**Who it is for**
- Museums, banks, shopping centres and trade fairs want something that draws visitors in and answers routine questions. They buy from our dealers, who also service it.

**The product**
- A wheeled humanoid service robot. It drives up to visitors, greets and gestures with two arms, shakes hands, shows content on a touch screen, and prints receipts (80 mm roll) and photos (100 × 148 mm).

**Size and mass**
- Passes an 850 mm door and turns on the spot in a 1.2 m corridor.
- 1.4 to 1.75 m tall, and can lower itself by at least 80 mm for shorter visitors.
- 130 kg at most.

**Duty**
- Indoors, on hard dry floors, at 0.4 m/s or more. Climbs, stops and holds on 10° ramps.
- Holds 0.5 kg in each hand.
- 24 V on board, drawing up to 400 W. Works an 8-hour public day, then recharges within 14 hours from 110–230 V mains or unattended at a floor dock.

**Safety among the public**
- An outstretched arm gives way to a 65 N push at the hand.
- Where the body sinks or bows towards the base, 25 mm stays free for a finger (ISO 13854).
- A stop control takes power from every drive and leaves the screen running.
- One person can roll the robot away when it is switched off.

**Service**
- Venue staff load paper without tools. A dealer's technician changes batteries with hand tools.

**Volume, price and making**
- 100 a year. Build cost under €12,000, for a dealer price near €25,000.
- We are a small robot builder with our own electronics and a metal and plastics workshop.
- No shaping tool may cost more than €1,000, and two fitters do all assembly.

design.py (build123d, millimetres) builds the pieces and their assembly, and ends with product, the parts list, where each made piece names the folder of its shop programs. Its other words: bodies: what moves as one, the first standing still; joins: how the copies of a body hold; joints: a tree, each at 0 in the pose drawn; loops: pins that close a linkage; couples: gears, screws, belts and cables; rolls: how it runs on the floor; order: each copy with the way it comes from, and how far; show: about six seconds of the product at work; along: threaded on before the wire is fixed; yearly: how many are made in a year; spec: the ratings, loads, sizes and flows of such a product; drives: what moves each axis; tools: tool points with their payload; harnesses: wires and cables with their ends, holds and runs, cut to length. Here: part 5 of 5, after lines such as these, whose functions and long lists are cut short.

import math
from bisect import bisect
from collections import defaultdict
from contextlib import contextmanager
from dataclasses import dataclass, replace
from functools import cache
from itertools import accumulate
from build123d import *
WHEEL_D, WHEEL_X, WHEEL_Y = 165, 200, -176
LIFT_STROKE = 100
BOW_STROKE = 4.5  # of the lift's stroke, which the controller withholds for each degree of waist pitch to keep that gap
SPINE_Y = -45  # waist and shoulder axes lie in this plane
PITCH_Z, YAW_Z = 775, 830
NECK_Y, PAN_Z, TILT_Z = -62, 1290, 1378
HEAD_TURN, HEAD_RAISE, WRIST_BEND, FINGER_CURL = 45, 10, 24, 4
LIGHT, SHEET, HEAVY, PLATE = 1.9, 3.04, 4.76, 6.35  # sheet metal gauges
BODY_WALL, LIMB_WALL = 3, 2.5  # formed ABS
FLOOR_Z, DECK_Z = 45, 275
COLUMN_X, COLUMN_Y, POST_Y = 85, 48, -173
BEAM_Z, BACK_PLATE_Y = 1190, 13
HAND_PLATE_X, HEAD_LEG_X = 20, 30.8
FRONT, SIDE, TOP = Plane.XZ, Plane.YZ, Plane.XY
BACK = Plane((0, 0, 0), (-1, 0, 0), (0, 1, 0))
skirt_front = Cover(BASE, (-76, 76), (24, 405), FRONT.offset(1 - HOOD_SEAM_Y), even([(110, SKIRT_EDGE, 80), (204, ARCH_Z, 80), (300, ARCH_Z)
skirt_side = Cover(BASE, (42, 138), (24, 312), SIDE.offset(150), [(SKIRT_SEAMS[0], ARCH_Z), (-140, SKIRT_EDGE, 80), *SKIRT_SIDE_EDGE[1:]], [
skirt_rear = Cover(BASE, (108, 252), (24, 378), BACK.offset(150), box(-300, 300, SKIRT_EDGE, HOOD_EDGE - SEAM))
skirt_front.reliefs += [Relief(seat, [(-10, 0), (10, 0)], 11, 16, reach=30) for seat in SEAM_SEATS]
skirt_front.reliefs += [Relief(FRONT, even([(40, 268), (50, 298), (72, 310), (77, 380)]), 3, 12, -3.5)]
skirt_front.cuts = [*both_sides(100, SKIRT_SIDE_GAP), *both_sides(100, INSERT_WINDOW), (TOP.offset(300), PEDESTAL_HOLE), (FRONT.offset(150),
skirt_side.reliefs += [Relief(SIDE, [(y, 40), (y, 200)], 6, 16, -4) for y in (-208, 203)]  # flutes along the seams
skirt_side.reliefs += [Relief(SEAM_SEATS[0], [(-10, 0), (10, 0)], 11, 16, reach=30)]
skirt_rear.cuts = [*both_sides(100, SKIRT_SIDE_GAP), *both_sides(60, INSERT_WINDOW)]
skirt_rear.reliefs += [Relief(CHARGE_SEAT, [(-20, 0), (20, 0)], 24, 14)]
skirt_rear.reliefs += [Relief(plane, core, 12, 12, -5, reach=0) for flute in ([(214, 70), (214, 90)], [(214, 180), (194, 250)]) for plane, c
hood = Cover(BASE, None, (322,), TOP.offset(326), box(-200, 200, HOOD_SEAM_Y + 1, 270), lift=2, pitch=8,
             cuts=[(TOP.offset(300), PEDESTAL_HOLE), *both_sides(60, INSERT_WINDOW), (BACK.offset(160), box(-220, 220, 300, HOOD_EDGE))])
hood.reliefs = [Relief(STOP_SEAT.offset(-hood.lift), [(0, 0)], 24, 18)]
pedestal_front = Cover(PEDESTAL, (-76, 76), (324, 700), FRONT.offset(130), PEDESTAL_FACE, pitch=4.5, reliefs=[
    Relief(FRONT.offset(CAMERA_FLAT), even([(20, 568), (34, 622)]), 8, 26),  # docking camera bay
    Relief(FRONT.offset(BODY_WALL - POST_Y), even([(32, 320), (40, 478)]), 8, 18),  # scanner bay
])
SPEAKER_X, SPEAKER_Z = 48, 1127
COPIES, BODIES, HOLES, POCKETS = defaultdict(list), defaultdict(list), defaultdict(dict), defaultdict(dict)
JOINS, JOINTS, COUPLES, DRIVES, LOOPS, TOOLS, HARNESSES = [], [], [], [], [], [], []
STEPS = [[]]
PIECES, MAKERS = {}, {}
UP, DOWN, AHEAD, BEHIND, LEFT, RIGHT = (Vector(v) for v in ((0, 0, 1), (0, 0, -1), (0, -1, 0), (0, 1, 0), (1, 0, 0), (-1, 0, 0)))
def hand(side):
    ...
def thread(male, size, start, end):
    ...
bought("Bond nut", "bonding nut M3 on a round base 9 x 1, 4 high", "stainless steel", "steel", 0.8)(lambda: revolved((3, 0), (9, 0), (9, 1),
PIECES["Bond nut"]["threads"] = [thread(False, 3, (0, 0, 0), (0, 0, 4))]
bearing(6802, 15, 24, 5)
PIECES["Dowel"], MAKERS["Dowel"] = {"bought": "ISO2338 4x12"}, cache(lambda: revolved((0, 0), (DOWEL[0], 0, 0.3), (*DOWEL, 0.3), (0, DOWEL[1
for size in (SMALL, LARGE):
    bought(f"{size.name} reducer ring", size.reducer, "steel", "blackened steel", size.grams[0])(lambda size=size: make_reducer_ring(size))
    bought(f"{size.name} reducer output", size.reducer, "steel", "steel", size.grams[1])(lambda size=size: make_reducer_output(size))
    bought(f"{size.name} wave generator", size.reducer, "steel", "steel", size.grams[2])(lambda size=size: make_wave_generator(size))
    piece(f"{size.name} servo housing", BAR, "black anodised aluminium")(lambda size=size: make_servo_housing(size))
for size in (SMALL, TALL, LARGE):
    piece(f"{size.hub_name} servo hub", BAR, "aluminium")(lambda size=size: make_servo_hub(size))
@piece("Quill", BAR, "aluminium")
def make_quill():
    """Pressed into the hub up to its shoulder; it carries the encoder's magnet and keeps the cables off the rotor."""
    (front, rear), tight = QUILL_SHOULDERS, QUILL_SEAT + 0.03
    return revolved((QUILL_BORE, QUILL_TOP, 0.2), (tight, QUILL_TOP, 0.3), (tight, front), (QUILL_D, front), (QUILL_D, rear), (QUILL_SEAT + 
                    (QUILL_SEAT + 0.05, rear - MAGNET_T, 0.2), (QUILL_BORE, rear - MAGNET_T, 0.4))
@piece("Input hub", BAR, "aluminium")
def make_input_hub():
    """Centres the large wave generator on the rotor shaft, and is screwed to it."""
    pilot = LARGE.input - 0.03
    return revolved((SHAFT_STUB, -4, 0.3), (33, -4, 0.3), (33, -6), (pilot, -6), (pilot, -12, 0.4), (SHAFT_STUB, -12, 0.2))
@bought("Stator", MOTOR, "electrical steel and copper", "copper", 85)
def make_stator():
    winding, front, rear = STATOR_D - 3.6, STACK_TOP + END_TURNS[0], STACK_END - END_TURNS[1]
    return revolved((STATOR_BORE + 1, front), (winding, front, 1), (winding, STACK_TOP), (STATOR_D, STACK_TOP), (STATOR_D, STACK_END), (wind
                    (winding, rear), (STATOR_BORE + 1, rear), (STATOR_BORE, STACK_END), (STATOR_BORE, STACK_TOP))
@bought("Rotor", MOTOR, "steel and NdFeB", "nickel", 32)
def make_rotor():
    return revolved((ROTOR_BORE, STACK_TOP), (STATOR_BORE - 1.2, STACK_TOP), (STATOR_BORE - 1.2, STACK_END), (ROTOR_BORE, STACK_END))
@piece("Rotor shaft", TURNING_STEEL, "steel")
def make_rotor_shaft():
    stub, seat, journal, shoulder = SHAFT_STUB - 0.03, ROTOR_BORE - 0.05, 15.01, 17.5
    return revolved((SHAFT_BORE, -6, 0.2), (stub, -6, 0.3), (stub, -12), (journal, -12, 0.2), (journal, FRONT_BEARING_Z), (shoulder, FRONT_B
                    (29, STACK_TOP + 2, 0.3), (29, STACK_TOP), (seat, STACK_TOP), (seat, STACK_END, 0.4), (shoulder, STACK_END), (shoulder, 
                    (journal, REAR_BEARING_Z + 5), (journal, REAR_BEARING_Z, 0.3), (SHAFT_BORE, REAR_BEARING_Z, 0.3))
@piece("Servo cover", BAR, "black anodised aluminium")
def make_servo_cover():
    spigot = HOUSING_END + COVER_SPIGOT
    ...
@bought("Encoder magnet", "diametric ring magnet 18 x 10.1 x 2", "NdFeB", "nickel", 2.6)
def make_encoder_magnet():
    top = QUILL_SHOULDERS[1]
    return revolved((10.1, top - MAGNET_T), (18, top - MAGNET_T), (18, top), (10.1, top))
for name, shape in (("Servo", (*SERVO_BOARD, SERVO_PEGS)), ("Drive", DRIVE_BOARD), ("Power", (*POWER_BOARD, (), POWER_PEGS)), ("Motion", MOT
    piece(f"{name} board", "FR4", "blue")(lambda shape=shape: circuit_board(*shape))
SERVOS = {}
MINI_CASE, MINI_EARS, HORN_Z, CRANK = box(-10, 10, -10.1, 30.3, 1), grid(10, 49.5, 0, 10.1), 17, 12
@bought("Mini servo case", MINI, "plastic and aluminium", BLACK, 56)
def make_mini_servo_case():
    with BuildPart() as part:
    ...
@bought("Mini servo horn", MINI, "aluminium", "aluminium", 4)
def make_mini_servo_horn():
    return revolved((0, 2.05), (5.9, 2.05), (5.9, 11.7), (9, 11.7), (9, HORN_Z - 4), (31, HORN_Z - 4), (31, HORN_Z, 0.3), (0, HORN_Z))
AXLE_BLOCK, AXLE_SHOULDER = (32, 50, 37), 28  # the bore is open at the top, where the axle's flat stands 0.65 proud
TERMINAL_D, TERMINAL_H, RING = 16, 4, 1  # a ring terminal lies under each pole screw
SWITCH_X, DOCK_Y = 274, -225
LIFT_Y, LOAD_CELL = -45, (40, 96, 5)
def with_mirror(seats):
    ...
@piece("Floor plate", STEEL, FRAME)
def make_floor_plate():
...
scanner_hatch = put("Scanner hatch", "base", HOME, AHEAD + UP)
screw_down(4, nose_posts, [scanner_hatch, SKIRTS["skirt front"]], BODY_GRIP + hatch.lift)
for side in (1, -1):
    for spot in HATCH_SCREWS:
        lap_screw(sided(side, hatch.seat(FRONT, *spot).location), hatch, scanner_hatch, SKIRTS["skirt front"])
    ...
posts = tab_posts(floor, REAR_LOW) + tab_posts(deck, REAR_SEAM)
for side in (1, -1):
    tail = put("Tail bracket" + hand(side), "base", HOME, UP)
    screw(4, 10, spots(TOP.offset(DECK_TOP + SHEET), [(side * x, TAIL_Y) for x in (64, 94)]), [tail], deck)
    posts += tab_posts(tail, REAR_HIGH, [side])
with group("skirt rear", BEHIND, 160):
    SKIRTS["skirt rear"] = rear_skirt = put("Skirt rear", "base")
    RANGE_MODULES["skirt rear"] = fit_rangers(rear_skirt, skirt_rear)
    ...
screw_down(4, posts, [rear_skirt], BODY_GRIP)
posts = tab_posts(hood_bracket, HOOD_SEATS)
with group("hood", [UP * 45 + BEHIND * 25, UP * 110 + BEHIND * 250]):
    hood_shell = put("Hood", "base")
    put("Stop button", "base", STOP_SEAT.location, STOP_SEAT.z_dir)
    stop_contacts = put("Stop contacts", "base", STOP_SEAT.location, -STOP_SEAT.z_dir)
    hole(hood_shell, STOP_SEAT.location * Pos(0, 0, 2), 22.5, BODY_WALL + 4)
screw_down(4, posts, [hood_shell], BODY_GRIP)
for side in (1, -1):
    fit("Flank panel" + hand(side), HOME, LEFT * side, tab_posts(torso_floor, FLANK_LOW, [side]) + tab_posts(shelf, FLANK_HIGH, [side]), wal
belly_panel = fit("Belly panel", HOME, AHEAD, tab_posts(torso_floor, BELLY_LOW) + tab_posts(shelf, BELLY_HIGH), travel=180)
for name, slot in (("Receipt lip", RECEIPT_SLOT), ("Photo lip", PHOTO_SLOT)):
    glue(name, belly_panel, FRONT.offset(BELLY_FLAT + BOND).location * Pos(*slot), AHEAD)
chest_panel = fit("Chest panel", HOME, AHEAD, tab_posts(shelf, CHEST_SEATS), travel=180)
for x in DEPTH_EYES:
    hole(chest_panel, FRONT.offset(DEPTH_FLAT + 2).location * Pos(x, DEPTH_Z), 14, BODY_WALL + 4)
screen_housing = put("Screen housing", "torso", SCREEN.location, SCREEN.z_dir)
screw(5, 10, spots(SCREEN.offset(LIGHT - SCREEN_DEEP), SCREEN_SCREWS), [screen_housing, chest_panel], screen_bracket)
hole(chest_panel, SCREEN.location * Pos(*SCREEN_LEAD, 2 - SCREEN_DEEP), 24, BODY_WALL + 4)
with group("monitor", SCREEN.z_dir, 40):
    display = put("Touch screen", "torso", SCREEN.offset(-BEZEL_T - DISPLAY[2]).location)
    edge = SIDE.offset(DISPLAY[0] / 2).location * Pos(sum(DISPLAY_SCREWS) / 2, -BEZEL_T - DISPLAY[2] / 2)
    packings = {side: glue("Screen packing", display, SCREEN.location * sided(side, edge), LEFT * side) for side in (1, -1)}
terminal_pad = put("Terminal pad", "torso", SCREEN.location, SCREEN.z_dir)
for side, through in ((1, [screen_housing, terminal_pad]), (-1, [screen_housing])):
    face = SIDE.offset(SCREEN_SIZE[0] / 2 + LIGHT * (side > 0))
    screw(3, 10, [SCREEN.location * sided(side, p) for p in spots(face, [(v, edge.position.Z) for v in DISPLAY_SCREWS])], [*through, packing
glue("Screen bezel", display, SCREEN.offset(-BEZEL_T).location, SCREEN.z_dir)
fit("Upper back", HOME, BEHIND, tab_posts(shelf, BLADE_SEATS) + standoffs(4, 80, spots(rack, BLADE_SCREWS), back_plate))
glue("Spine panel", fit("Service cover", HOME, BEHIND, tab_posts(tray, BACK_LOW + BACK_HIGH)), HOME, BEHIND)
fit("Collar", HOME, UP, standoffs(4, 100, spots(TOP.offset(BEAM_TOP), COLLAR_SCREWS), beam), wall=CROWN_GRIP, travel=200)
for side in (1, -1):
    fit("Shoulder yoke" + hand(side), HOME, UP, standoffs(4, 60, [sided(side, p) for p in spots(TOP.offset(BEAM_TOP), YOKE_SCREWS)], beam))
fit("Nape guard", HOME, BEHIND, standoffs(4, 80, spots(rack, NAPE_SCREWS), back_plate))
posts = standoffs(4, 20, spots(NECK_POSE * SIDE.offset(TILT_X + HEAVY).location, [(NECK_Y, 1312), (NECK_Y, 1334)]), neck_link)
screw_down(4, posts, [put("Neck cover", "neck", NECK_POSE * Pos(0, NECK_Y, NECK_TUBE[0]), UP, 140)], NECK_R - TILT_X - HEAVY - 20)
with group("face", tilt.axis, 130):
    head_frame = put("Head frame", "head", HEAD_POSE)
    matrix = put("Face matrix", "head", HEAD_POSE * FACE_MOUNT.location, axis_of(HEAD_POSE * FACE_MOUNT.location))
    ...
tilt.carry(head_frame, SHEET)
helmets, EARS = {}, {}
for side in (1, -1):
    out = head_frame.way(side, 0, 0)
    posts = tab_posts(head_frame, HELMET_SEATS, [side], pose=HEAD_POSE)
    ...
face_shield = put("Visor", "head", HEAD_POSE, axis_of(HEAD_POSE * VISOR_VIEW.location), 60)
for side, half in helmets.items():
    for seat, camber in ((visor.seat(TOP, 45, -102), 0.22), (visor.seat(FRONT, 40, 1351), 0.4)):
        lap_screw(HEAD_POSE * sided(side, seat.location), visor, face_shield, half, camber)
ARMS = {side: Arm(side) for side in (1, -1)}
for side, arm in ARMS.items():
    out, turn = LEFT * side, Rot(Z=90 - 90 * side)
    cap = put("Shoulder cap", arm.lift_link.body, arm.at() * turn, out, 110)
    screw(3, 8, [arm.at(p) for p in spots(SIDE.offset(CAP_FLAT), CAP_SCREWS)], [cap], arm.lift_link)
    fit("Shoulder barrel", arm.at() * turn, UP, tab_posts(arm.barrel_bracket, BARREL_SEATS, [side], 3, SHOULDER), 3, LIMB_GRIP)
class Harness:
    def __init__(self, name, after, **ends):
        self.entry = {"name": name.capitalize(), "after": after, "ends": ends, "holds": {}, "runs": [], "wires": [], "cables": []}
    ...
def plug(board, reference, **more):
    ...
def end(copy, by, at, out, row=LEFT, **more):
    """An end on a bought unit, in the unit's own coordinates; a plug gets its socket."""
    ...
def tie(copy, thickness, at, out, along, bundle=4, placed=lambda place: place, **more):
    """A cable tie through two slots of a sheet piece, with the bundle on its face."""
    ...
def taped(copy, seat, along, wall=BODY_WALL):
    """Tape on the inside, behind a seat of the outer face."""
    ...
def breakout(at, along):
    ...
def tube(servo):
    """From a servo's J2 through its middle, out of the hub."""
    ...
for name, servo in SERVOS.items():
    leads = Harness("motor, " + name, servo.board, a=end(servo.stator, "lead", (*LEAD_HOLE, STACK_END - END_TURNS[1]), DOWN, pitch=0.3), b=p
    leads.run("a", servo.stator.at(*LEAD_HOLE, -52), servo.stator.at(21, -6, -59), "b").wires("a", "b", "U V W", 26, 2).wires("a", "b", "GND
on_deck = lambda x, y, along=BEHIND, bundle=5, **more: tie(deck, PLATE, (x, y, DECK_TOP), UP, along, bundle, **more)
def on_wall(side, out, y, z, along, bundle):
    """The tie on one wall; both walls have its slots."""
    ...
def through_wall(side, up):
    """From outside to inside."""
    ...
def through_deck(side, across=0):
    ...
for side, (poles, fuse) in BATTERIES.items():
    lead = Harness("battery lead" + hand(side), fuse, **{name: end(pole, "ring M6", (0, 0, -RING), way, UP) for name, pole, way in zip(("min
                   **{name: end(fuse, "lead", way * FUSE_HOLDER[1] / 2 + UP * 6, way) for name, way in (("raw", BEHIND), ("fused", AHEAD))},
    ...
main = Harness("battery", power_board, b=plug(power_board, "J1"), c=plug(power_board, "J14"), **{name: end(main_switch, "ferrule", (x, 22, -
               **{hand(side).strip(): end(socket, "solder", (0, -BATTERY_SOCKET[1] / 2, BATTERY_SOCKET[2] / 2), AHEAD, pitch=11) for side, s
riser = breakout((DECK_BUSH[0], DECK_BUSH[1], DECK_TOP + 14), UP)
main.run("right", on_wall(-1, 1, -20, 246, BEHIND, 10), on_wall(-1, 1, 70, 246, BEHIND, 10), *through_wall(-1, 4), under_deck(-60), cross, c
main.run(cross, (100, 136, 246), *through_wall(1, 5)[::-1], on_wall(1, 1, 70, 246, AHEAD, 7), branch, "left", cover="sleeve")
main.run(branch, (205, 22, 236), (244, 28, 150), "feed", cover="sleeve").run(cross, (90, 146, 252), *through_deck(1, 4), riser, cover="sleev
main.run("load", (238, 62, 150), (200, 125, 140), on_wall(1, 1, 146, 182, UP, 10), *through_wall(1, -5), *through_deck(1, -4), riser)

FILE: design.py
main.run(riser, (108, 160, 350), "b", cover="sleeve").run(riser, (108, 180, 345), "c")
main.wires("right", "left", "PLUS>MINUS", 10, 17, (2, 1)).wires("left", "feed", "PLUS", 10, 17, (2, 1)).wires("load", "b", "BAT", 12, 17, (1, 2)).wires("right", "b", "GND", 12, 17)
main.wires("load", "c", "PACK RELEASE", 12, 5, (2, 1))

Harness("charger", power_board, a=end(charger, "lead", (-40, -30, CHARGER[2]), UP), b=plug(power_board, "J2", keyed="red housing")).run(
    "a", (-80, 165, 240), *through_deck(-1, 4), on_deck(-106, 186), (-70, 222, 325), (-30, 212, 330), "b", cover="sleeve").wires("a", "b", "CHARGE GND", 16, 5)
docking = Harness("dock", deck, b=plug(power_board, "J3", after=power_board, keyed="blue housing"), **{k: end(c, "solder", (0, 28, 0), DOWN) for k, c in zip(("plus", "minus"), CONTACTS)})
fork = {"by": "tape", "on": floor, "at": (-95, DOCK_Y + 36, FLOOR_Z - 3), "along": RIGHT}
for k, x in (("plus", 1), ("minus", -1)):
    docking.run(k, (CONTACT_X * x - 14, DOCK_Y + 38, FLOOR_Z - 4), fork)
under_floor = lambda y: tie(floor, PLATE, (-149, y, FLOOR_Z), DOWN, BEHIND, 7)
docking.run(fork, (-138, -168, FLOOR_Z - 4), under_floor(-110), under_floor(-40), DOCK_BUSH + (14, -6, -18), DOCK_BUSH, (-200, 26, 112), on_wall(-1, 1, 70, 136, BEHIND, 5),
            on_wall(-1, 1, 146, 182, UP, 6), *through_wall(-1, -6), *through_deck(-1, -4), on_deck(-128, 186), (-90, 204, 335), (-55, 208, 335), "b", cover="spiral")
docking.wires("plus", "b", "DOCK", 16, 5).wires("minus", "b", "GND", 16, 5, (1, 2))

for side, source, first, rail_name in ((1, "J5", DRIVERS[1, 85], "LEFT"), (-1, "J6", DRIVERS[-1, -15], "RIGHT")):
    feed = Harness("drives" + hand(side), power_board, a=plug(power_board, source, keyed="labelled"), b=plug(first, "J2" if side > 0 else "J1"))
    feed.run("a", (side * 85, 115, 330), on_deck(side * 144, 78, LEFT * side, 7), (side * 208, 90 if side > 0 else 60, 262), "b", cover="spiral").feed(16, 10, rail_name + ">+24V")
    driver, y = DRIVERS[side, -15], breakout((side * 196, -58, 186), BEHIND)
    wheel = Harness("wheel" + hand(side), driver, a=end(WHEELS[side][0], "lead", (0, AXLE_FLAT, -AXLE_SHOULDER - AXLE_BLOCK[0] / 2), BEHIND, pitch=0.6),
                    b=plug(driver, "J3", fitted_in_place=True), c=plug(driver, "J4", fitted_in_place=True))
    wheel.run("a", (side * 156, WHEEL_Y + 4, 140), (side * 166, -142, 190), on_wall(side, 1, -94, 198, BEHIND, 7), y, cover="sleeve").run(y, "b").run(y, "c")
    wheel.wires("a", "b", "U V W", 16, 10).wires("a", "c", "GND +5V H1 H2 H3", 26, 0.02, (4, 1)).wires("a", "c", "COIL BRAKE", 26, 0.5, (9, 6))
Harness("drive link", DRIVERS[1, 85], a=plug(DRIVERS[1, 85], "J1"), b=plug(DRIVERS[1, -15], "J2")).run("a", (208, 35, 215), "b").feed(16, 8)


def actuator_leads(name, unit, y, driver, after, *via):
    leads = Harness(name, after, a=end(unit, "lead", (22, y, 30), LEFT, BEHIND, pitch=0.6), b=plug(driver, "J3"), c=plug(driver, "J4"))
    leads.run("a", *via, cover="sleeve").run(via[-1], "b").run(via[-1], "c").wires("a", "b", "U V", 20, 2.5).wires("a", "c", "GND +5V H1 H2", 26, 0.02, (3, 1))
    return leads


y = breakout((214, 85, 205), DOWN)
leads = actuator_leads("lift actuator", lift_unit[0], -19, DRIVERS[1, 85], lift_unit[0], (42, -55, 325), (30, -20, 294), on_deck(24, 25), (34, 62, 286), on_deck(72, 70, LEFT), on_deck(144, 50, LEFT), (212, 62, 266), y)
leads.entry["ends"] |= {"cell": end(load_cell, "lead", (LOAD_CELL[0] / 2, 20, LOAD_CELL[2] / 2), LEFT, BEHIND, pitch=0.6), "d": plug(DRIVERS[1, 85], "J5")}
leads.run("cell", (34, -12, 285), on_deck(24, 25)).run(y, (210, 105, 185), "d").wires("cell", "d", "GND +5V LOAD", 26, 0.02)
actuator_leads("pitch actuator", pitch_unit[0], 19, pitch_driver, pitch_unit[0], (44, -100, 652), tie(members[0], HEAVY, (36, -58, LIFT_HEAD_Z + CLEVIS_H + HEAVY), UP, BEHIND))

mains = Harness("mains", power_board, a=end(inlet, "spade 4.8", (0, 0, -26), DOWN, pitch=9), b=end(charger, "lead", (CHARGER[0] / 2, 20, 36), LEFT, BEHIND),  # fully insulated receptacles
                **{name: end(nut, "ring M5", (0, 0, -RING), way, UP) for name, nut, way in zip(("earth", "bond"), EARTH_NUTS[1:], (BEHIND + LEFT, BEHIND + RIGHT))})
y = breakout((19, 278, 218), (0, -1, -0.3))
mains.run("a", y, cover="shrink").run(y, (70, 265, 205), (85, 240, 198), "b", cover="sleeve").run(y, (0, 258, 240), "earth").run("bond", (70, 255, 240), (85, 232, 215), "b")
mains.wires("a", "b", "L N", 18, 2).wires("a", "earth", "PE", 18, 0, (3, 1)).wires("bond", "b", "PE", 18, 0, (1, 3))
Harness("service", power_board, a=plug(power_board, "J12"), b=end(service_socket, "solder", (0, 0, -26), DOWN, pitch=4)).run(
    "a", (25, 216, 312), on_deck(8, 228, bundle=3), (0, 255, 265), (-19, 280, 232), "b", cover="twisted").wires("a", "b", "GND A B", 26, 0.05)
# The button is wired on the bench. Its lead follows the hood all the way off, and is then unplugged at the power board.
stop_lead = Harness("stop button", stop_contacts, a=plug(power_board, "J4", after="@hood"), b=end(stop_contacts, "ferrule", (0, 0, -47), DOWN, pitch=8))
stop_lead.run("b", (0, 112, 445), (35, 125, 470), taped(hood_shell, hood.seat(BACK, -36, 452), DOWN), (10, 212, 400), (-70, 170, 385), (-20, 100, 375), (60, 150, 365), (10, 200, 345), "a", cover="tape")
stop_lead.wires("a", "b", "AUX COIL1 AUX COIL2", 22, 1.1)

for name, reference, start, patch, lead_in in (
    ("skirt left", "J8", -1, (skirt_side.seat(SIDE, 95, 208), DOWN), lambda **when: [(95, 112, 315), on_deck(144, 106, LEFT, 3, **when), (225, 108, 262)]),
    ("skirt right", "J9", -1, (with_mirror([skirt_side.seat(SIDE, 95, 208)])[1], DOWN), lambda **when: [(-95, 150, 318), on_deck(-144, 106, RIGHT, 3, **when), (-225, 108, 262)]),
    ("skirt rear", "J10", 0, (skirt_rear.seat(BACK, -180, 215), DOWN), lambda **when: [(90, 212, 316), on_deck(126, 206, LEFT + BEHIND, 3, **when), (175, 245, 260)]),
    ("skirt front", "J11", 0, (skirt_front.seat(FRONT, -120, 212), DOWN), lambda **when: [(-110, 90, 318), on_deck(-148, 20, AHEAD, 3, **when), on_deck(-148, -110, AHEAD, 3, **when), (-125, -240, 268)]),
):
    modules = RANGE_MODULES[name][:: start or 1]
    chain = Harness("range modules, " + name, RANGE_MODULES[name][-1], m0=plug(power_board, reference, after="@" + name, keyed="labelled"),
                    **{f"m{k}": end(module, "JST PH 4", (0, 0, -BODY_WALL - 7), DOWN) for k, module in enumerate(modules, 1)})
    chain.run("m0", *lead_in(after="@" + name), taped(SKIRTS[name], *patch), "m1", cover="tape")
    for k, (a, b) in enumerate(zip(modules, modules[1:]), 1):
        chain.run(f"m{k}", (a.at(0, 0, -21) + b.at(0, 0, -21)) / 2 + UP * 8, f"m{k + 1}")
    for k in range(len(modules)):
        chain.wires(f"m{k}", f"m{k + 1}", "+5V GND A2 B2", 28, 0.2)

# ------------------------------------------------------------------ up the lift and over the waist
under_beam = lambda x, y, along, bundle=4: tie(beam, HEAVY, (x, y, BEAM_Z), DOWN, along, bundle)
port = lambda by, side, up, **more: end(computer, by, (side * COMPUTER[0] / 2, up, 42), LEFT * side, BEHIND, **more)


def climb(side, bundle):
    """A loop for the lift's stroke, the carriage's cheek, slack for the waist, and the way round the sliding bay."""
    cheek = lambda y, z, along: tie(CARRIAGE[side], HEAVY, (side * CARRIAGE_X, y, z), RIGHT * side, along, bundle)
    leg = lambda z: tie(torso_floor, HEAVY, (side * (TORSO_LEG_X + HEAVY), -27, z), LEFT * side, UP, bundle)
    return [on_deck(side * 60, -5, AHEAD, bundle), (side * 60, -115, 380), cheek(-36, 482, (0, 2, 1)), cheek(-12, 560, UP), cheek(-12, 700, UP), (side * 50, 30, 770), (side * 66, 42, 812),
            tie(torso_floor, HEAVY, (side * 112, 6, YAW_Z), DOWN, (side * 4, -3, 0), bundle), (side * 166, -26, 822), leg(880), leg(975)]


trunk = Harness("trunk", "@electronics", a=plug(power_board, "J7"), b=plug(motion_board, "J1"), c=plug(power_board, "J13", keyed="labelled"), d=plug(pitch_driver, "J1", keyed="labelled"))
way, y = climb(-1, 10), breakout((-48, 84, 312), (-0.2, -1, -0.6))
trunk.run("a", y).run("c", (-20, 108, 335), y).run(y, (-56, 50, 292), *way, (-170, -15, 1045), (-150, 40, 1062), (-95, 70, 1055), "b", cover="spiral").run(way[3], (-48, -32, 630), (-24, -40, 695), "d", cover="sleeve")
trunk.wires("a", "b", "LOGIC GND", 16, 8.7).wires("a", "b", "UPPER1 GND UPPER2 GND", 18, 7, (3, 3)).pair("a", "b", 7).wires("a", "b", "CONTROL", 22, 1.4, (9, 9)).feed(20, 4.5, "WAIST>+24V", "RUN", 0.01, "cd")
Harness("pitch drive", "@waist", a=plug(yaw.board, "J1"), b=plug(pitch_driver, "J2")).run("a", (20, -48, 725), "b").bus(20, 2.2, pair=22)
Harness("docking camera", "@pedestal front", a=end(docking_camera, "lead", (0, -15, -BODY_WALL - 5), AHEAD), b=port("USB-A", 1, -16)).run(
    "a", taped(pedestal_face, pedestal_front.seat(FRONT, 0, 532), DOWN), *(taped(post, FRONT.offset(-POST_Y).shift_origin((x, POST_Y, z)), DOWN, SHEET) for x, z in ((6, 466), (26, 335))),
    on_deck(74, -146, LEFT), on_deck(148, -95), on_deck(148, 10), (112, 44, 292), (64, 38, 290), *climb(1, 4), (160, -29, 1055), "b").usb("a", "b")

# ------------------------------------------------------------------ torso
converter_lead = lambda way: end(converter, "lead", way * CONVERTER[1] / 2 + (20, 0, 20), way)
Harness("converter in", motion_board, a=plug(motion_board, "J6"), b=converter_lead(AHEAD)).run("a", (-20, 66, 1035), (45, 45, 1025), "b").wires("a", "b", "LOGIC GND", 16, 8.7)
Harness("converter out", motion_board, a=converter_lead(BEHIND), b=plug(motion_board, "J8")).run("a", (45, 62, 1135), (10, 74, 1085), "b").wires("a", "b", "GND +12V", 14, 14.4)
Harness("computer supply", motion_board, a=plug(motion_board, "J9"), b=port("XT30", 1, 42, keyed="labelled")).run("a", (10, 52, 1135), (60, 20, 1168), (92, -15, 1155), "b").xt30("a", "b", "COMPUTER", 6)
Harness("motion link", motion_board, a=port("USB-A", -1, 44), b=plug(motion_board, "J7")).run("a", (-112, -18, 1148), (-86, 14, 1167), (-66, 70, 1150), (-36, 92, 1098), "b").usb("a", "b")

bay = Harness("bay", "@electronics", supply=plug(motion_board, "J10"))
fixed, moving = tie(shelf, SHEET, (-30, -11, SHELF_Z), DOWN, RIGHT, 9), tie(tray, SHEET, (-94, -20, TRAY_Z + SHEET), UP, LEFT, 9)
bay.run("supply", (-12, 60, 1025), (15, 14, 1000), fixed).run(fixed, (-112, 20, 985), (-142, 24, 915), (-138, -14, 866), moving, cover="braid")
for k, (name, printer) in enumerate(printers.items()):
    (_, long, _), x, *_ = PRINTERS[name]
    sockets = {f"{name} {use}": end(printer, by, (across + 62 * k - x, long / 2, up), BEHIND, keyed="labelled") for use, by, across, up in (("data", "USB-B", -64, 16), ("supply", "XT30", -64, 36))}
    bay.entry["ends"] |= {name: port("USB-A", -1, -44 + 20 * k), **sockets}
    bay.run(name, (-112 - 4 * k, -50, 1030 + 12 * k), (-70, -72, 1004), (10, -50, 1000), fixed).usb(name, name + " data").xt30("supply", name + " supply", name.upper(), 4.2, 1 + 2 * k)
    for socket in sockets:
        bay.run(moving, socket)

Harness("depth camera", "@electronics", a=port("USB-A", -1, 6), b=end(depth_camera, "USB-C", (0, -4, 0), DOWN)).run("a", (-112, -55, 1088), (-60, -110, 1085), (0, -175, 1084), "b").usb("a", "b")
Harness("screen", screen_bracket, a=port("USB-C", -1, 25), b=end(display, "USB-C", (*SCREEN_LEAD, 0), DOWN)).run(
    "a", (-108, -58, 1115), (-50, -92, 1156), tie(screen_bracket, HEAVY, (0, -138, BEAM_TOP), DOWN, AHEAD), (0, -178, 1150), (0, -200, 1122), "b").usb("a", "b", 2)
sound = Harness("sound", "@electronics", a=port("JST XH 4", 1, -42), **{hand(side).strip(): end(speaker, "lead", (0, SPEAKER[1] / 2, 14), BEHIND) for side, speaker in SPEAKERS.items()})
fork = tie(shelf, SHEET, (116, -110, SHELF_Z + SHEET), UP, AHEAD)
sound.run("a", (108, -45, 1030), fork)
for side, k in ((1, 1), (-1, 3)):
    sound.run(fork, (side * SPEAKER_X + 15, -148, 1105), hand(side).strip()).wires("a", hand(side).strip(), f"SOUND{k} SOUND{k + 1}", 22, 2, (k, 1))

# ------------------------------------------------------------------ neck and head
in_neck, in_head = (lambda *p, pose=pose: (pose * Pos(*p)).position for pose in (NECK_POSE, HEAD_POSE))
on_beam = lambda x: tie(beam, HEAVY, (x, -14, BEAM_TOP), UP, AHEAD)
Harness("neck", "@neck", a=plug(motion_board, "J3", keyed="labelled"), b=plug(pan.board, "J1")).run(
    "a", (-50, 48, 1135), (18, 32, 1200), on_beam(22), (22, -55, 1208), "b").bus(24, 2, "NECK>+24V")
Harness("neck tilt", "@neck", a=plug(pan.board, "J2", fitted_in_place=True), b=plug(tilt.board, "J1")).run(
    "a", *tube(pan), (0, NECK_Y, 1300), in_neck(-22, NECK_Y, 1322), in_neck(-38, NECK_Y, 1346), "b").bus(26, 1.5)
behind_face = lambda x, y: end(matrix, "JST PH 4", (x, y, 0), DOWN, keyed="labelled")
converter_side = lambda by, way, **more: end(head_converter, by, way * HEAD_CONVERTER[0] / 2 + UP * 9, way, BEHIND, **more)
head = Harness("head", "@face", a=port("USB-A", 1, 12), b=behind_face(50, -28) | {"fitted_in_place": True}, c=plug(motion_board, "J5"), d=converter_side("JST XH 2", LEFT, fitted_in_place=True))
y = tie(head_frame, SHEET, (HEAD_LEG_X + SHEET, -72, 1428), LEFT, UP, 5, lambda place: HEAD_POSE * place)
head.run("a", (114, -15, 1120), (88, 14, 1172), (30, 42, 1185), (0, 28, 1202), on_beam(0)).run("c", (-20, 48, 1135), (0, 32, 1200), on_beam(0))
head.run(on_beam(0), (2, -56, 1212), *tube(pan)[1:], in_neck(-26, NECK_Y - 12, 1326), in_neck(-42, NECK_Y - 10, 1362), in_neck(-30, NECK_Y, TILT_Z), *tube(tilt)[1:], in_head(58, NECK_Y - 2, TILT_Z + 16), y)
head.run(y, in_head(48, -90, 1466), in_head(52, -122, 1420), "b").run(y, in_head(48, -64, 1490), "d").usb("a", "b", 0.1).wires("c", "d", "HEAD GND", 26, 1.2)
Harness("face supply", head_converter, a=converter_side("lead", RIGHT), b=end(matrix, "XT30", (-52, 32, 0), DOWN)).run("a", in_head(-50, -80, 1490), "b").xt30("a", "b", "+5V", 5)
Harness("cameras", "@cameras", a=behind_face(-44, 60), b=end(camera_bar, "lead", (-36, 0, 0), DOWN)).run("a", in_head(-42, -108, 1512), "b").usb("a", "b")
for side, ear in EARS.items():
    Harness("ear" + hand(side), "@face", a=behind_face(side * 66, 8), b=end(ear, "JST PH 4", (0, 0, EAR_MODULE[2]), UP)).run(
        "a", in_head(side * 58, -110, 1440), in_head(side * 66, -90, 1455), "b").wires("a", "b", "+5V GND A2 B2", 28, 0.2)

# ------------------------------------------------------------------ arms: from board to board through the hollow shafts
for side, arm in ARMS.items():
    which, p = hand(side), lambda *point: arm.at(Pos(*point)).position
    swing, lift, twist, bend, roll = (SERVOS[name + which] for name in ("shoulder swing", "shoulder lift", "upper arm twist", "elbow bend", "forearm twist"))
    held = lambda *where, **more: tie(*where, 3.4, arm.at, **more)
    threaded = lambda servo, **more: plug(servo.board, "J2", fitted_in_place=True, **more)
    Harness("shoulder" + which, "@electronics", a=plug(motion_board, "J2" if side > 0 else "J4", keyed="labelled"), b=plug(swing.board, "J1")).run(
        "a", (side * 19 - 58, 48, 1135), (side * 28 - 30, 8, 1157), under_beam(side * 78, -36, LEFT * side), (side * 125, SPINE_Y, 1130), "b").bus(20, 5.8, which.strip().upper() + ">+24V")
    Harness("shoulder lift" + which, f"@{lift.name} servo", a=threaded(swing), b=plug(lift.board, "J1")).run(
        "a", *tube(swing), p(-60, -8, 0), {"tie": arm.tie_mount, "at": arm.tie_mount.at(0, 0, TIE_MOUNT[2] + 1.9), "along": AHEAD}, p(-50, -44, 0), p(-28, -42, 0), "b").bus(20, 4.2)
    Harness("upper arm" + which, arm.lift_link, a=threaded(lift, after="@arm" + which), b=threaded(twist)).run(
        "a", *tube(lift), p(0, 50, -8), held(arm.lift_link, HEAVY, (0, LIFT_FACE + HEAVY, -38), BEHIND, DOWN), p(0, 36, CABLE_HOLE_Z), p(0, 14, CABLE_HOLE_Z), *tube(twist)[::-1], "b").bus(20, 2.5)
    Harness("elbow" + which, "@upper arm frame" + which, a=plug(twist.board, "J1"), b=plug(bend.board, "J1")).run(
        "a", held(arm.rear_rib, LIGHT, (-10, LEG, -196), AHEAD, (-1, 0, -2)), p(-42, 25, -238), p(-57, 23, -264), "b").bus(20, 2.5)
    Harness("forearm" + which, "@elbow drive" + which, a=threaded(bend), b=threaded(roll)).run(
        "a", *tube(bend), p(24, 0, ELBOW_Z - 8), held(arm.elbow_link, HEAVY, (ELBOW_FACE + HEAVY, 0, ELBOW_Z - 28), LEFT, DOWN), p(8, 0, -320), *tube(roll)[::-1], "b").bus(20, 1.5)
    Harness("hand" + which, arm.board, a=plug(roll.board, "J1"), b=plug(arm.board, "J1")).run("a", p(-16, 3 + side * 12, -440), "b").bus(20, 1)
    mini = lambda unit: end(unit, "lead", (0, MINI_CASE[2][1], -22), BEHIND, pitch=1.2)
    Harness("wrist" + which, arm.wrist_servo, a=plug(arm.board, "J2", keyed="labelled"), b=mini(arm.wrist_servo)).run("a", p(-8, 4 + side * 6, -486), "b").wires("a", "b", "GND +5V WRIST", 26, 2)
    Harness("fingers" + which, "@hand" + which, a=plug(arm.board, "J3", keyed="labelled"), b=mini(arm.finger_servo)).run(
        "a", p(-14, 6, -478), tie(arm.forearm_frame, SHEET, (-3, WRIST_PIVOT_Y, WRIST_Z + 27), AHEAD, DOWN, 2.4, arm.at), p(0, 14.5, WRIST_Z), arm.at_hand(Pos(0, 10, -19)).position, "b").wires("a", "b", "GND +5V FINGERS", 26, 2)

# ================================================================== the product
for name, entry in PIECES.items():
    for place, d, depth, tapped in HOLES[name].values() if "bought" in entry else ():
        rim = [p.Z for p in (Plane(place).to_local_coords(Vector(v)) for v in MAKERS[name]().vertices()) if abs(math.hypot(p.X, p.Y) - d / 2) < 0.01 and p.Z > -depth - 5]
        if tapped and (tapping := thread(False, d, *((place * Pos(0, 0, z)).position for z in (max(rim), min(rim))))) not in entry.setdefault("threads", []):
            entry["threads"].append(tapping)


for harness in HARNESSES:
    for entry in (harness, *harness["holds"].values()):
        if getattr(entry.get("after"), "bench", None):
            entry["after"] = entry["after"].step["put"][0]


def placed(name):
    return [place * MAKERS[name]() for place in COPIES[name]]


def arms(**moves):
    return {name.replace("_", " ") + hand(side): value for name, value in moves.items() for side in (1, -1)}


def guarded(pose):
    """The controller's limit on every move: the further the waist bows or leans back, the less the lift may sink."""
    return pose | {"lift": max(pose["lift"], BOW_STROKE * abs(pose["waist pitch"]) - LIFT_STROKE)}


GREETING = [  # it drives up to a visitor, sinks to their height, bows, opens its arms, shakes hands, waves and rises again
    {"roll": 400, "neck pan": -HEAD_TURN, "neck tilt": HEAD_RAISE, **arms(shoulder_lift=6, wrist=-WRIST_BEND)},
    {"lift": -20, "waist pitch": 10, "neck tilt": 22, **arms(shoulder_swing=20, elbow_bend=40)},
    {"lift": -55, "waist pitch": 0, "neck tilt": 0, **arms(shoulder_lift=55, upper_arm_twist=60, elbow_bend=70, forearm_twist=60, wrist=-40)},
    {"waist yaw": 15, "neck pan": -HEAD_TURN - 15, **arms(shoulder_lift=10, upper_arm_twist=0, elbow_bend=35, forearm_twist=0, wrist=-WRIST_BEND), "shoulder swing right": 60},
    {"grip right": 60, "elbow bend right": 20},
    {"lift": -30, "waist yaw": -15, "neck pan": 0, "grip right": 0, "shoulder swing right": 0, "shoulder swing left": 110, "elbow bend left": 60, "grip left": 40},
    {"lift": 0, "waist yaw": 0, **arms(shoulder_swing=0, shoulder_lift=0, elbow_bend=0, wrist=0, grip=0)},
]

if __name__ == "__main__":
    assembly = Compound(children=[
        *placed("Floor plate"),  # Floor plate
        *placed("Cable bush 18"),  # Cable bush 18
        *placed("Axle block"),  # Axle block
        *placed("Hub motor axle"),  # Hub motor axle
        *placed("Hub motor wheel"),  # Hub motor wheel
        *placed("Axle clamp"),  # Axle clamp
        *placed("Cable bush 13"),  # Cable bush 13
        *placed("Cap screw M6x50"),  # Cap screw M6x50
        *placed("Skid stud"),  # Skid stud
        *placed("Skid base"),  # Skid base
        *placed("Thin nut M8"),  # Thin nut M8
        *placed("Main switch"),  # Main switch
        *placed("Screw M4x12"),  # Screw M4x12
        *placed("Main switch knob"),  # Main switch knob
        *placed("Dock block"),  # Dock block
        *placed("Screw M4x16"),  # Screw M4x16
        *placed("Dock contact"),  # Dock contact
        *placed("Screw M4x10"),  # Screw M4x10
        *placed("Chassis wall left"),  # Chassis wall left
        *placed("Screw M6x12"),  # Screw M6x12
        *placed("Cable bush 24"),  # Cable bush 24
        *placed("Battery guide"),  # Battery guide
        *placed("Battery socket"),  # Battery socket
        *placed("Screw M3x8"),  # Screw M3x8
        *placed("Chassis wall right"),  # Chassis wall right
        *placed("Standoff M3x6"),  # Standoff M3x6
        *placed("Drive board"),  # Drive board
        *placed("Screw M3x6"),  # Screw M3x6
        *placed("Battery stop"),  # Battery stop
        *placed("Battery pad"),  # Battery pad
        *placed("Deck plate"),  # Deck plate
        *placed("Cable bush 22"),  # Cable bush 22
        *placed("Clinch nut M5"),  # Clinch nut M5
        *placed("Screw M5x10"),  # Screw M5x10
        *placed("Clinch nut M6"),  # Clinch nut M6
        *placed("Screw M6x16"),  # Screw M6x16
        *placed("Screw M5x30"),  # Screw M5x30
        *placed("Serrated nut"),  # Serrated nut
        *placed("Lock nut M5"),  # Lock nut M5
        *placed("Battery"),  # Battery
        *placed("Screw M6x10"),  # Screw M6x10
        *placed("Battery fuse"),  # Battery fuse
        *placed("Pole boot"),  # Pole boot
        *placed("Battery clamp"),  # Battery clamp
        *placed("Roller beam"),  # Roller beam
        *placed("Charger"),  # Charger
        *placed("Roller plate"),  # Roller plate
        *placed("Roller fork"),  # Roller fork
        *placed("Roller wheel"),  # Roller wheel
        *placed("Screw M8x20"),  # Screw M8x20
        *placed("Lock nut M8"),  # Lock nut M8
        *placed("Power board"),  # Power board
        *placed("Load cell"),  # Load cell
        *placed("Screw M5x14"),  # Screw M5x14
        *placed("Clevis"),  # Clevis
        *placed("Screw M5x8"),  # Screw M5x8
        *placed("Lift actuator body"),  # Lift actuator body
        *placed("Lift actuator rod"),  # Lift actuator rod
        *placed("Clevis pin"),  # Clevis pin
        *placed("E-clip"),  # E-clip
        *placed("Column"),  # Column
        *placed("Lift rail"),  # Lift rail
        *placed("Rail carriage"),  # Rail carriage
        *placed("Cap screw M4x16"),  # Cap screw M4x16
        *placed("Lift carriage left"),  # Lift carriage left
        *placed("Lift carriage right"),  # Lift carriage right
        *placed("Cross member"),  # Cross member
        *placed("Waist cradle"),  # Waist cradle
        *placed("Large servo housing"),  # Large servo housing
        *placed("Bearing 6802 inner ring"),  # Bearing 6802 inner ring
        *placed("Bearing 6802 outer ring"),  # Bearing 6802 outer ring
        *placed("Stator"),  # Stator
        *placed("Rotor shaft"),  # Rotor shaft
        *placed("Rotor"),  # Rotor
        *placed("Servo cover"),  # Servo cover
        *placed("Large reducer ring"),  # Large reducer ring
        *placed("Large reducer output"),  # Large reducer output
        *placed("Large wave generator"),  # Large wave generator
        *placed("Cap screw M3x25"),  # Cap screw M3x25
        *placed("Input hub"),  # Input hub
        *placed("Large servo hub"),  # Large servo hub
        *placed("Quill"),  # Quill
        *placed("Cap screw M3x12"),  # Cap screw M3x12
        *placed("Dowel"),  # Dowel
        *placed("Encoder magnet"),  # Encoder magnet
        *placed("Servo board"),  # Servo board
        *placed("Screw M3x12"),  # Screw M3x12
        *placed("Cable bush 8"),  # Cable bush 8
        *placed("Screw M3x30"),  # Screw M3x30
        *placed("Pitch bearing housing"),  # Pitch bearing housing
        *placed("Screw M5x20"),  # Screw M5x20
        *placed("Bearing 6004 inner ring"),  # Bearing 6004 inner ring
        *placed("Bearing 6004 outer ring"),  # Bearing 6004 outer ring
        *placed("Trunnion"),  # Trunnion
        *placed("Screw M8x40"),  # Screw M8x40
        *placed("Nut M8"),  # Nut M8
        *placed("Pitch actuator body"),  # Pitch actuator body
        *placed("Pitch actuator rod"),  # Pitch actuator rod
        *placed("Torso floor"),  # Torso floor
        *placed("Screw M4x14"),  # Screw M4x14
        *placed("Slide fixed rail"),  # Slide fixed rail
        *placed("Slide middle rail"),  # Slide middle rail
        *placed("Slide tray rail"),  # Slide tray rail
        *placed("Screw M4x6"),  # Screw M4x6
        *placed("Bay tray"),  # Bay tray
        *placed("Receipt printer"),  # Receipt printer
        *placed("Photo printer"),  # Photo printer
        *placed("Screw M4x8"),  # Screw M4x8
        *placed("Paper cassette"),  # Paper cassette
        *placed("Torso shelf"),  # Torso shelf
        *placed("Speaker"),  # Speaker
        *placed("Depth camera"),  # Depth camera
        *placed("Torso wall left"),  # Torso wall left
        *placed("Screw M5x12"),  # Screw M5x12
        *placed("Torso wall right"),  # Torso wall right
        *placed("Shoulder beam"),  # Shoulder beam
        *placed("Shoulder rib"),  # Shoulder rib
        *placed("Back plate"),  # Back plate
        *placed("Computer"),  # Computer
        *placed("Converter"),  # Converter
        *placed("Clinch nut M3"),  # Clinch nut M3
        *placed("Motion board"),  # Motion board
        *placed("Screen bracket"),  # Screen bracket
        *placed("Neck mount"),  # Neck mount
        *placed("Small servo housing"),  # Small servo housing
        *placed("Small reducer ring"),  # Small reducer ring
        *placed("Small reducer output"),  # Small reducer output
        *placed("Small wave generator"),  # Small wave generator
        *placed("Small servo hub"),  # Small servo hub
        *placed("Screw M3x25"),  # Screw M3x25
        *placed("Neck link"),  # Neck link
        *placed("Screw M3x16"),  # Screw M3x16
        *placed("Tall servo hub"),  # Tall servo hub
        *placed("Screw M3x28"),  # Screw M3x28
        *placed("Pedestal post"),  # Pedestal post
        *placed("Nose bracket"),  # Nose bracket
        *placed("Hood bracket"),  # Hood bracket
        *placed("Standoff M4x30"),  # Standoff M4x30
        *placed("Waist guard"),  # Waist guard
        *placed("Waist guard back"),  # Waist guard back
        *placed("Clinch nut M4"),  # Clinch nut M4
        *placed("Standoff M4x15"),  # Standoff M4x15
        *placed("Pedestal side left"),  # Pedestal side left
        *placed("Pedestal side right"),  # Pedestal side right
        *placed("Standoff M4x25"),  # Standoff M4x25
        *placed("Pedestal rear"),  # Pedestal rear
        *placed("Pedestal front"),  # Pedestal front
        *placed("Docking camera"),  # Docking camera
        *placed("Standoff M4x10"),  # Standoff M4x10
        *placed("Skirt side left"),  # Skirt side left
        *placed("Skirt insert left"),  # Skirt insert left
        *placed("Range module"),  # Range module
        *placed("Range bezel"),  # Range bezel
        *placed("Shell strap"),  # Shell strap
        *placed("Skirt side right"),  # Skirt side right
        *placed("Skirt insert right"),  # Skirt insert right
        *placed("Skirt front"),  # Skirt front
        *placed("Scanner hatch"),  # Scanner hatch
        *placed("Bond nut"),  # Bond nut
        *placed("Screw M3x10"),  # Screw M3x10
        *placed("Tail bracket left"),  # Tail bracket left
        *placed("Tail bracket right"),  # Tail bracket right
        *placed("Skirt rear"),  # Skirt rear
        *placed("Socket panel"),  # Socket panel
        *placed("Mains inlet"),  # Mains inlet
        *placed("Service socket"),  # Service socket
        *placed("Socket nut plate"),  # Socket nut plate
        *placed("Hood"),  # Hood
        *placed("Stop button"),  # Stop button
        *placed("Stop contacts"),  # Stop contacts
        *placed("Flank panel left"),  # Flank panel left
        *placed("Flank panel right"),  # Flank panel right
        *placed("Belly panel"),  # Belly panel
        *placed("Receipt lip"),  # Receipt lip
        *placed("Photo lip"),  # Photo lip
        *placed("Chest panel"),  # Chest panel
        *placed("Screen housing"),  # Screen housing
        *placed("Touch screen"),  # Touch screen
        *placed("Screen packing"),  # Screen packing
        *placed("Terminal pad"),  # Terminal pad
        *placed("Screen bezel"),  # Screen bezel
        *placed("Standoff M4x80"),  # Standoff M4x80
        *placed("Upper back"),  # Upper back
        *placed("Service cover"),  # Service cover
        *placed("Spine panel"),  # Spine panel
        *placed("Standoff M4x100"),  # Standoff M4x100
        *placed("Collar"),  # Collar
        *placed("Standoff M4x60"),  # Standoff M4x60
        *placed("Shoulder yoke left"),  # Shoulder yoke left
        *placed("Shoulder yoke right"),  # Shoulder yoke right
        *placed("Nape guard"),  # Nape guard
        *placed("Standoff M4x20"),  # Standoff M4x20
        *placed("Neck cover"),  # Neck cover
        *placed("Head frame"),  # Head frame
        *placed("Face matrix"),  # Face matrix
        *placed("Camera bracket"),  # Camera bracket
        *placed("Camera bar"),  # Camera bar
        *placed("Head converter"),  # Head converter
        *placed("Helmet left"),  # Helmet left
        *placed("Light panel left"),  # Light panel left
        *placed("Touch panel left"),  # Touch panel left
        *placed("Ear module"),  # Ear module
        *placed("Helmet right"),  # Helmet right
        *placed("Light panel right"),  # Light panel right
        *placed("Touch panel right"),  # Touch panel right
        *placed("Visor"),  # Visor
        *placed("Shoulder link left"),  # Shoulder link left
        *placed("Tie mount"),  # Tie mount
        *placed("Barrel bracket left"),  # Barrel bracket left
        *placed("Forearm frame left"),  # Forearm frame left
        *placed("Forearm rib"),  # Forearm rib
        *placed("Elbow foot"),  # Elbow foot
        *placed("Elbow link"),  # Elbow link
        *placed("Hand board"),  # Hand board
        *placed("Mini servo case"),  # Mini servo case
        *placed("Mini servo horn"),  # Mini servo horn
        *placed("Hand frame left"),  # Hand frame left
        *placed("Finger"),  # Finger
        *placed("Little finger left"),  # Little finger left
        *placed("Finger crank"),  # Finger crank
        *placed("Knuckle pin"),  # Knuckle pin
        *placed("Spring pin"),  # Spring pin
        *placed("Finger link"),  # Finger link
        *placed("Shoulder screw"),  # Shoulder screw
        *placed("Elbow plate left"),  # Elbow plate left
        *placed("Elbow rib left"),  # Elbow rib left
        *placed("Elbow rib right"),  # Elbow rib right
        *placed("Upper arm frame left"),  # Upper arm frame left
        *placed("Lift link left"),  # Lift link left
        *placed("Cable bush 12"),  # Cable bush 12
        *placed("Standoff M3x50"),  # Standoff M3x50
        *placed("Palm cover right"),  # Palm cover right
        *placed("Thumb"),  # Thumb
        *placed("Insert M3x6"),  # Insert M3x6
        *placed("Standoff M3x10"),  # Standoff M3x10
        *placed("Hand cover"),  # Hand cover
        *placed("Standoff M3x5"),  # Standoff M3x5
        *placed("Forearm outer shell left"),  # Forearm outer shell left
        *placed("Standoff M3x70"),  # Standoff M3x70
        *placed("Forearm inner shell left"),  # Forearm inner shell left
        *placed("Forearm guard left"),  # Forearm guard left
        *placed("Elbow guard left"),  # Elbow guard left
        *placed("Standoff M3x13"),  # Standoff M3x13
        *placed("Elbow outer shell left"),  # Elbow outer shell left
        *placed("Standoff M3x60"),  # Standoff M3x60
        *placed("Elbow inner shell right"),  # Elbow inner shell right
        *placed("Standoff M3x8"),  # Standoff M3x8
        *placed("Upper arm shell left"),  # Upper arm shell left
        *placed("Upper arm shell right"),  # Upper arm shell right
        *placed("Standoff M3x25"),  # Standoff M3x25
        *placed("Elbow cap"),  # Elbow cap
        *placed("Biceps plate"),  # Biceps plate
        *placed("Shoulder link right"),  # Shoulder link right
        *placed("Barrel bracket right"),  # Barrel bracket right
        *placed("Forearm frame right"),  # Forearm frame right
        *placed("Hand frame right"),  # Hand frame right
        *placed("Little finger right"),  # Little finger right
        *placed("Elbow plate right"),  # Elbow plate right
        *placed("Upper arm frame right"),  # Upper arm frame right
        *placed("Lift link right"),  # Lift link right
        *placed("Palm cover left"),  # Palm cover left
        *placed("Forearm outer shell right"),  # Forearm outer shell right
        *placed("Forearm inner shell right"),  # Forearm inner shell right
        *placed("Forearm guard right"),  # Forearm guard right
        *placed("Elbow guard right"),  # Elbow guard right
        *placed("Elbow outer shell right"),  # Elbow outer shell right
        *placed("Elbow inner shell left"),  # Elbow inner shell left
        *placed("Shoulder cap"),  # Shoulder cap
        *placed("Shoulder barrel"),  # Shoulder barrel
    ])

product = {
    "name": "Service robot",
    "yearly": 100,
    "pieces": PIECES,
    "bodies": BODIES,
    "joins": JOINS,
    "joints": JOINTS,
    "couples": COUPLES,
    "loops": LOOPS,
    "drives": DRIVES,
    "tools": TOOLS,
    "rolls": {"along": AHEAD, "wheels": [["wheel left", "Hub motor wheel-1"], ["wheel right", "Hub motor wheel-2"], ["roller left", "Roller wheel-1"], ["roller right", "Roller wheel-2"]]},
    "harnesses": HARNESSES,
    "order": STEPS[0],
    "show": [{"move": guarded(move), "seconds": 1.5} for move in accumulate(GREETING, dict.__or__, initial={each["joint"]: 0 for each in DRIVES[2:]})][1:],
    "spec": {"size": [740, 716, 1585], "grams": 130000, "volts": 24, "watts": 400},
}
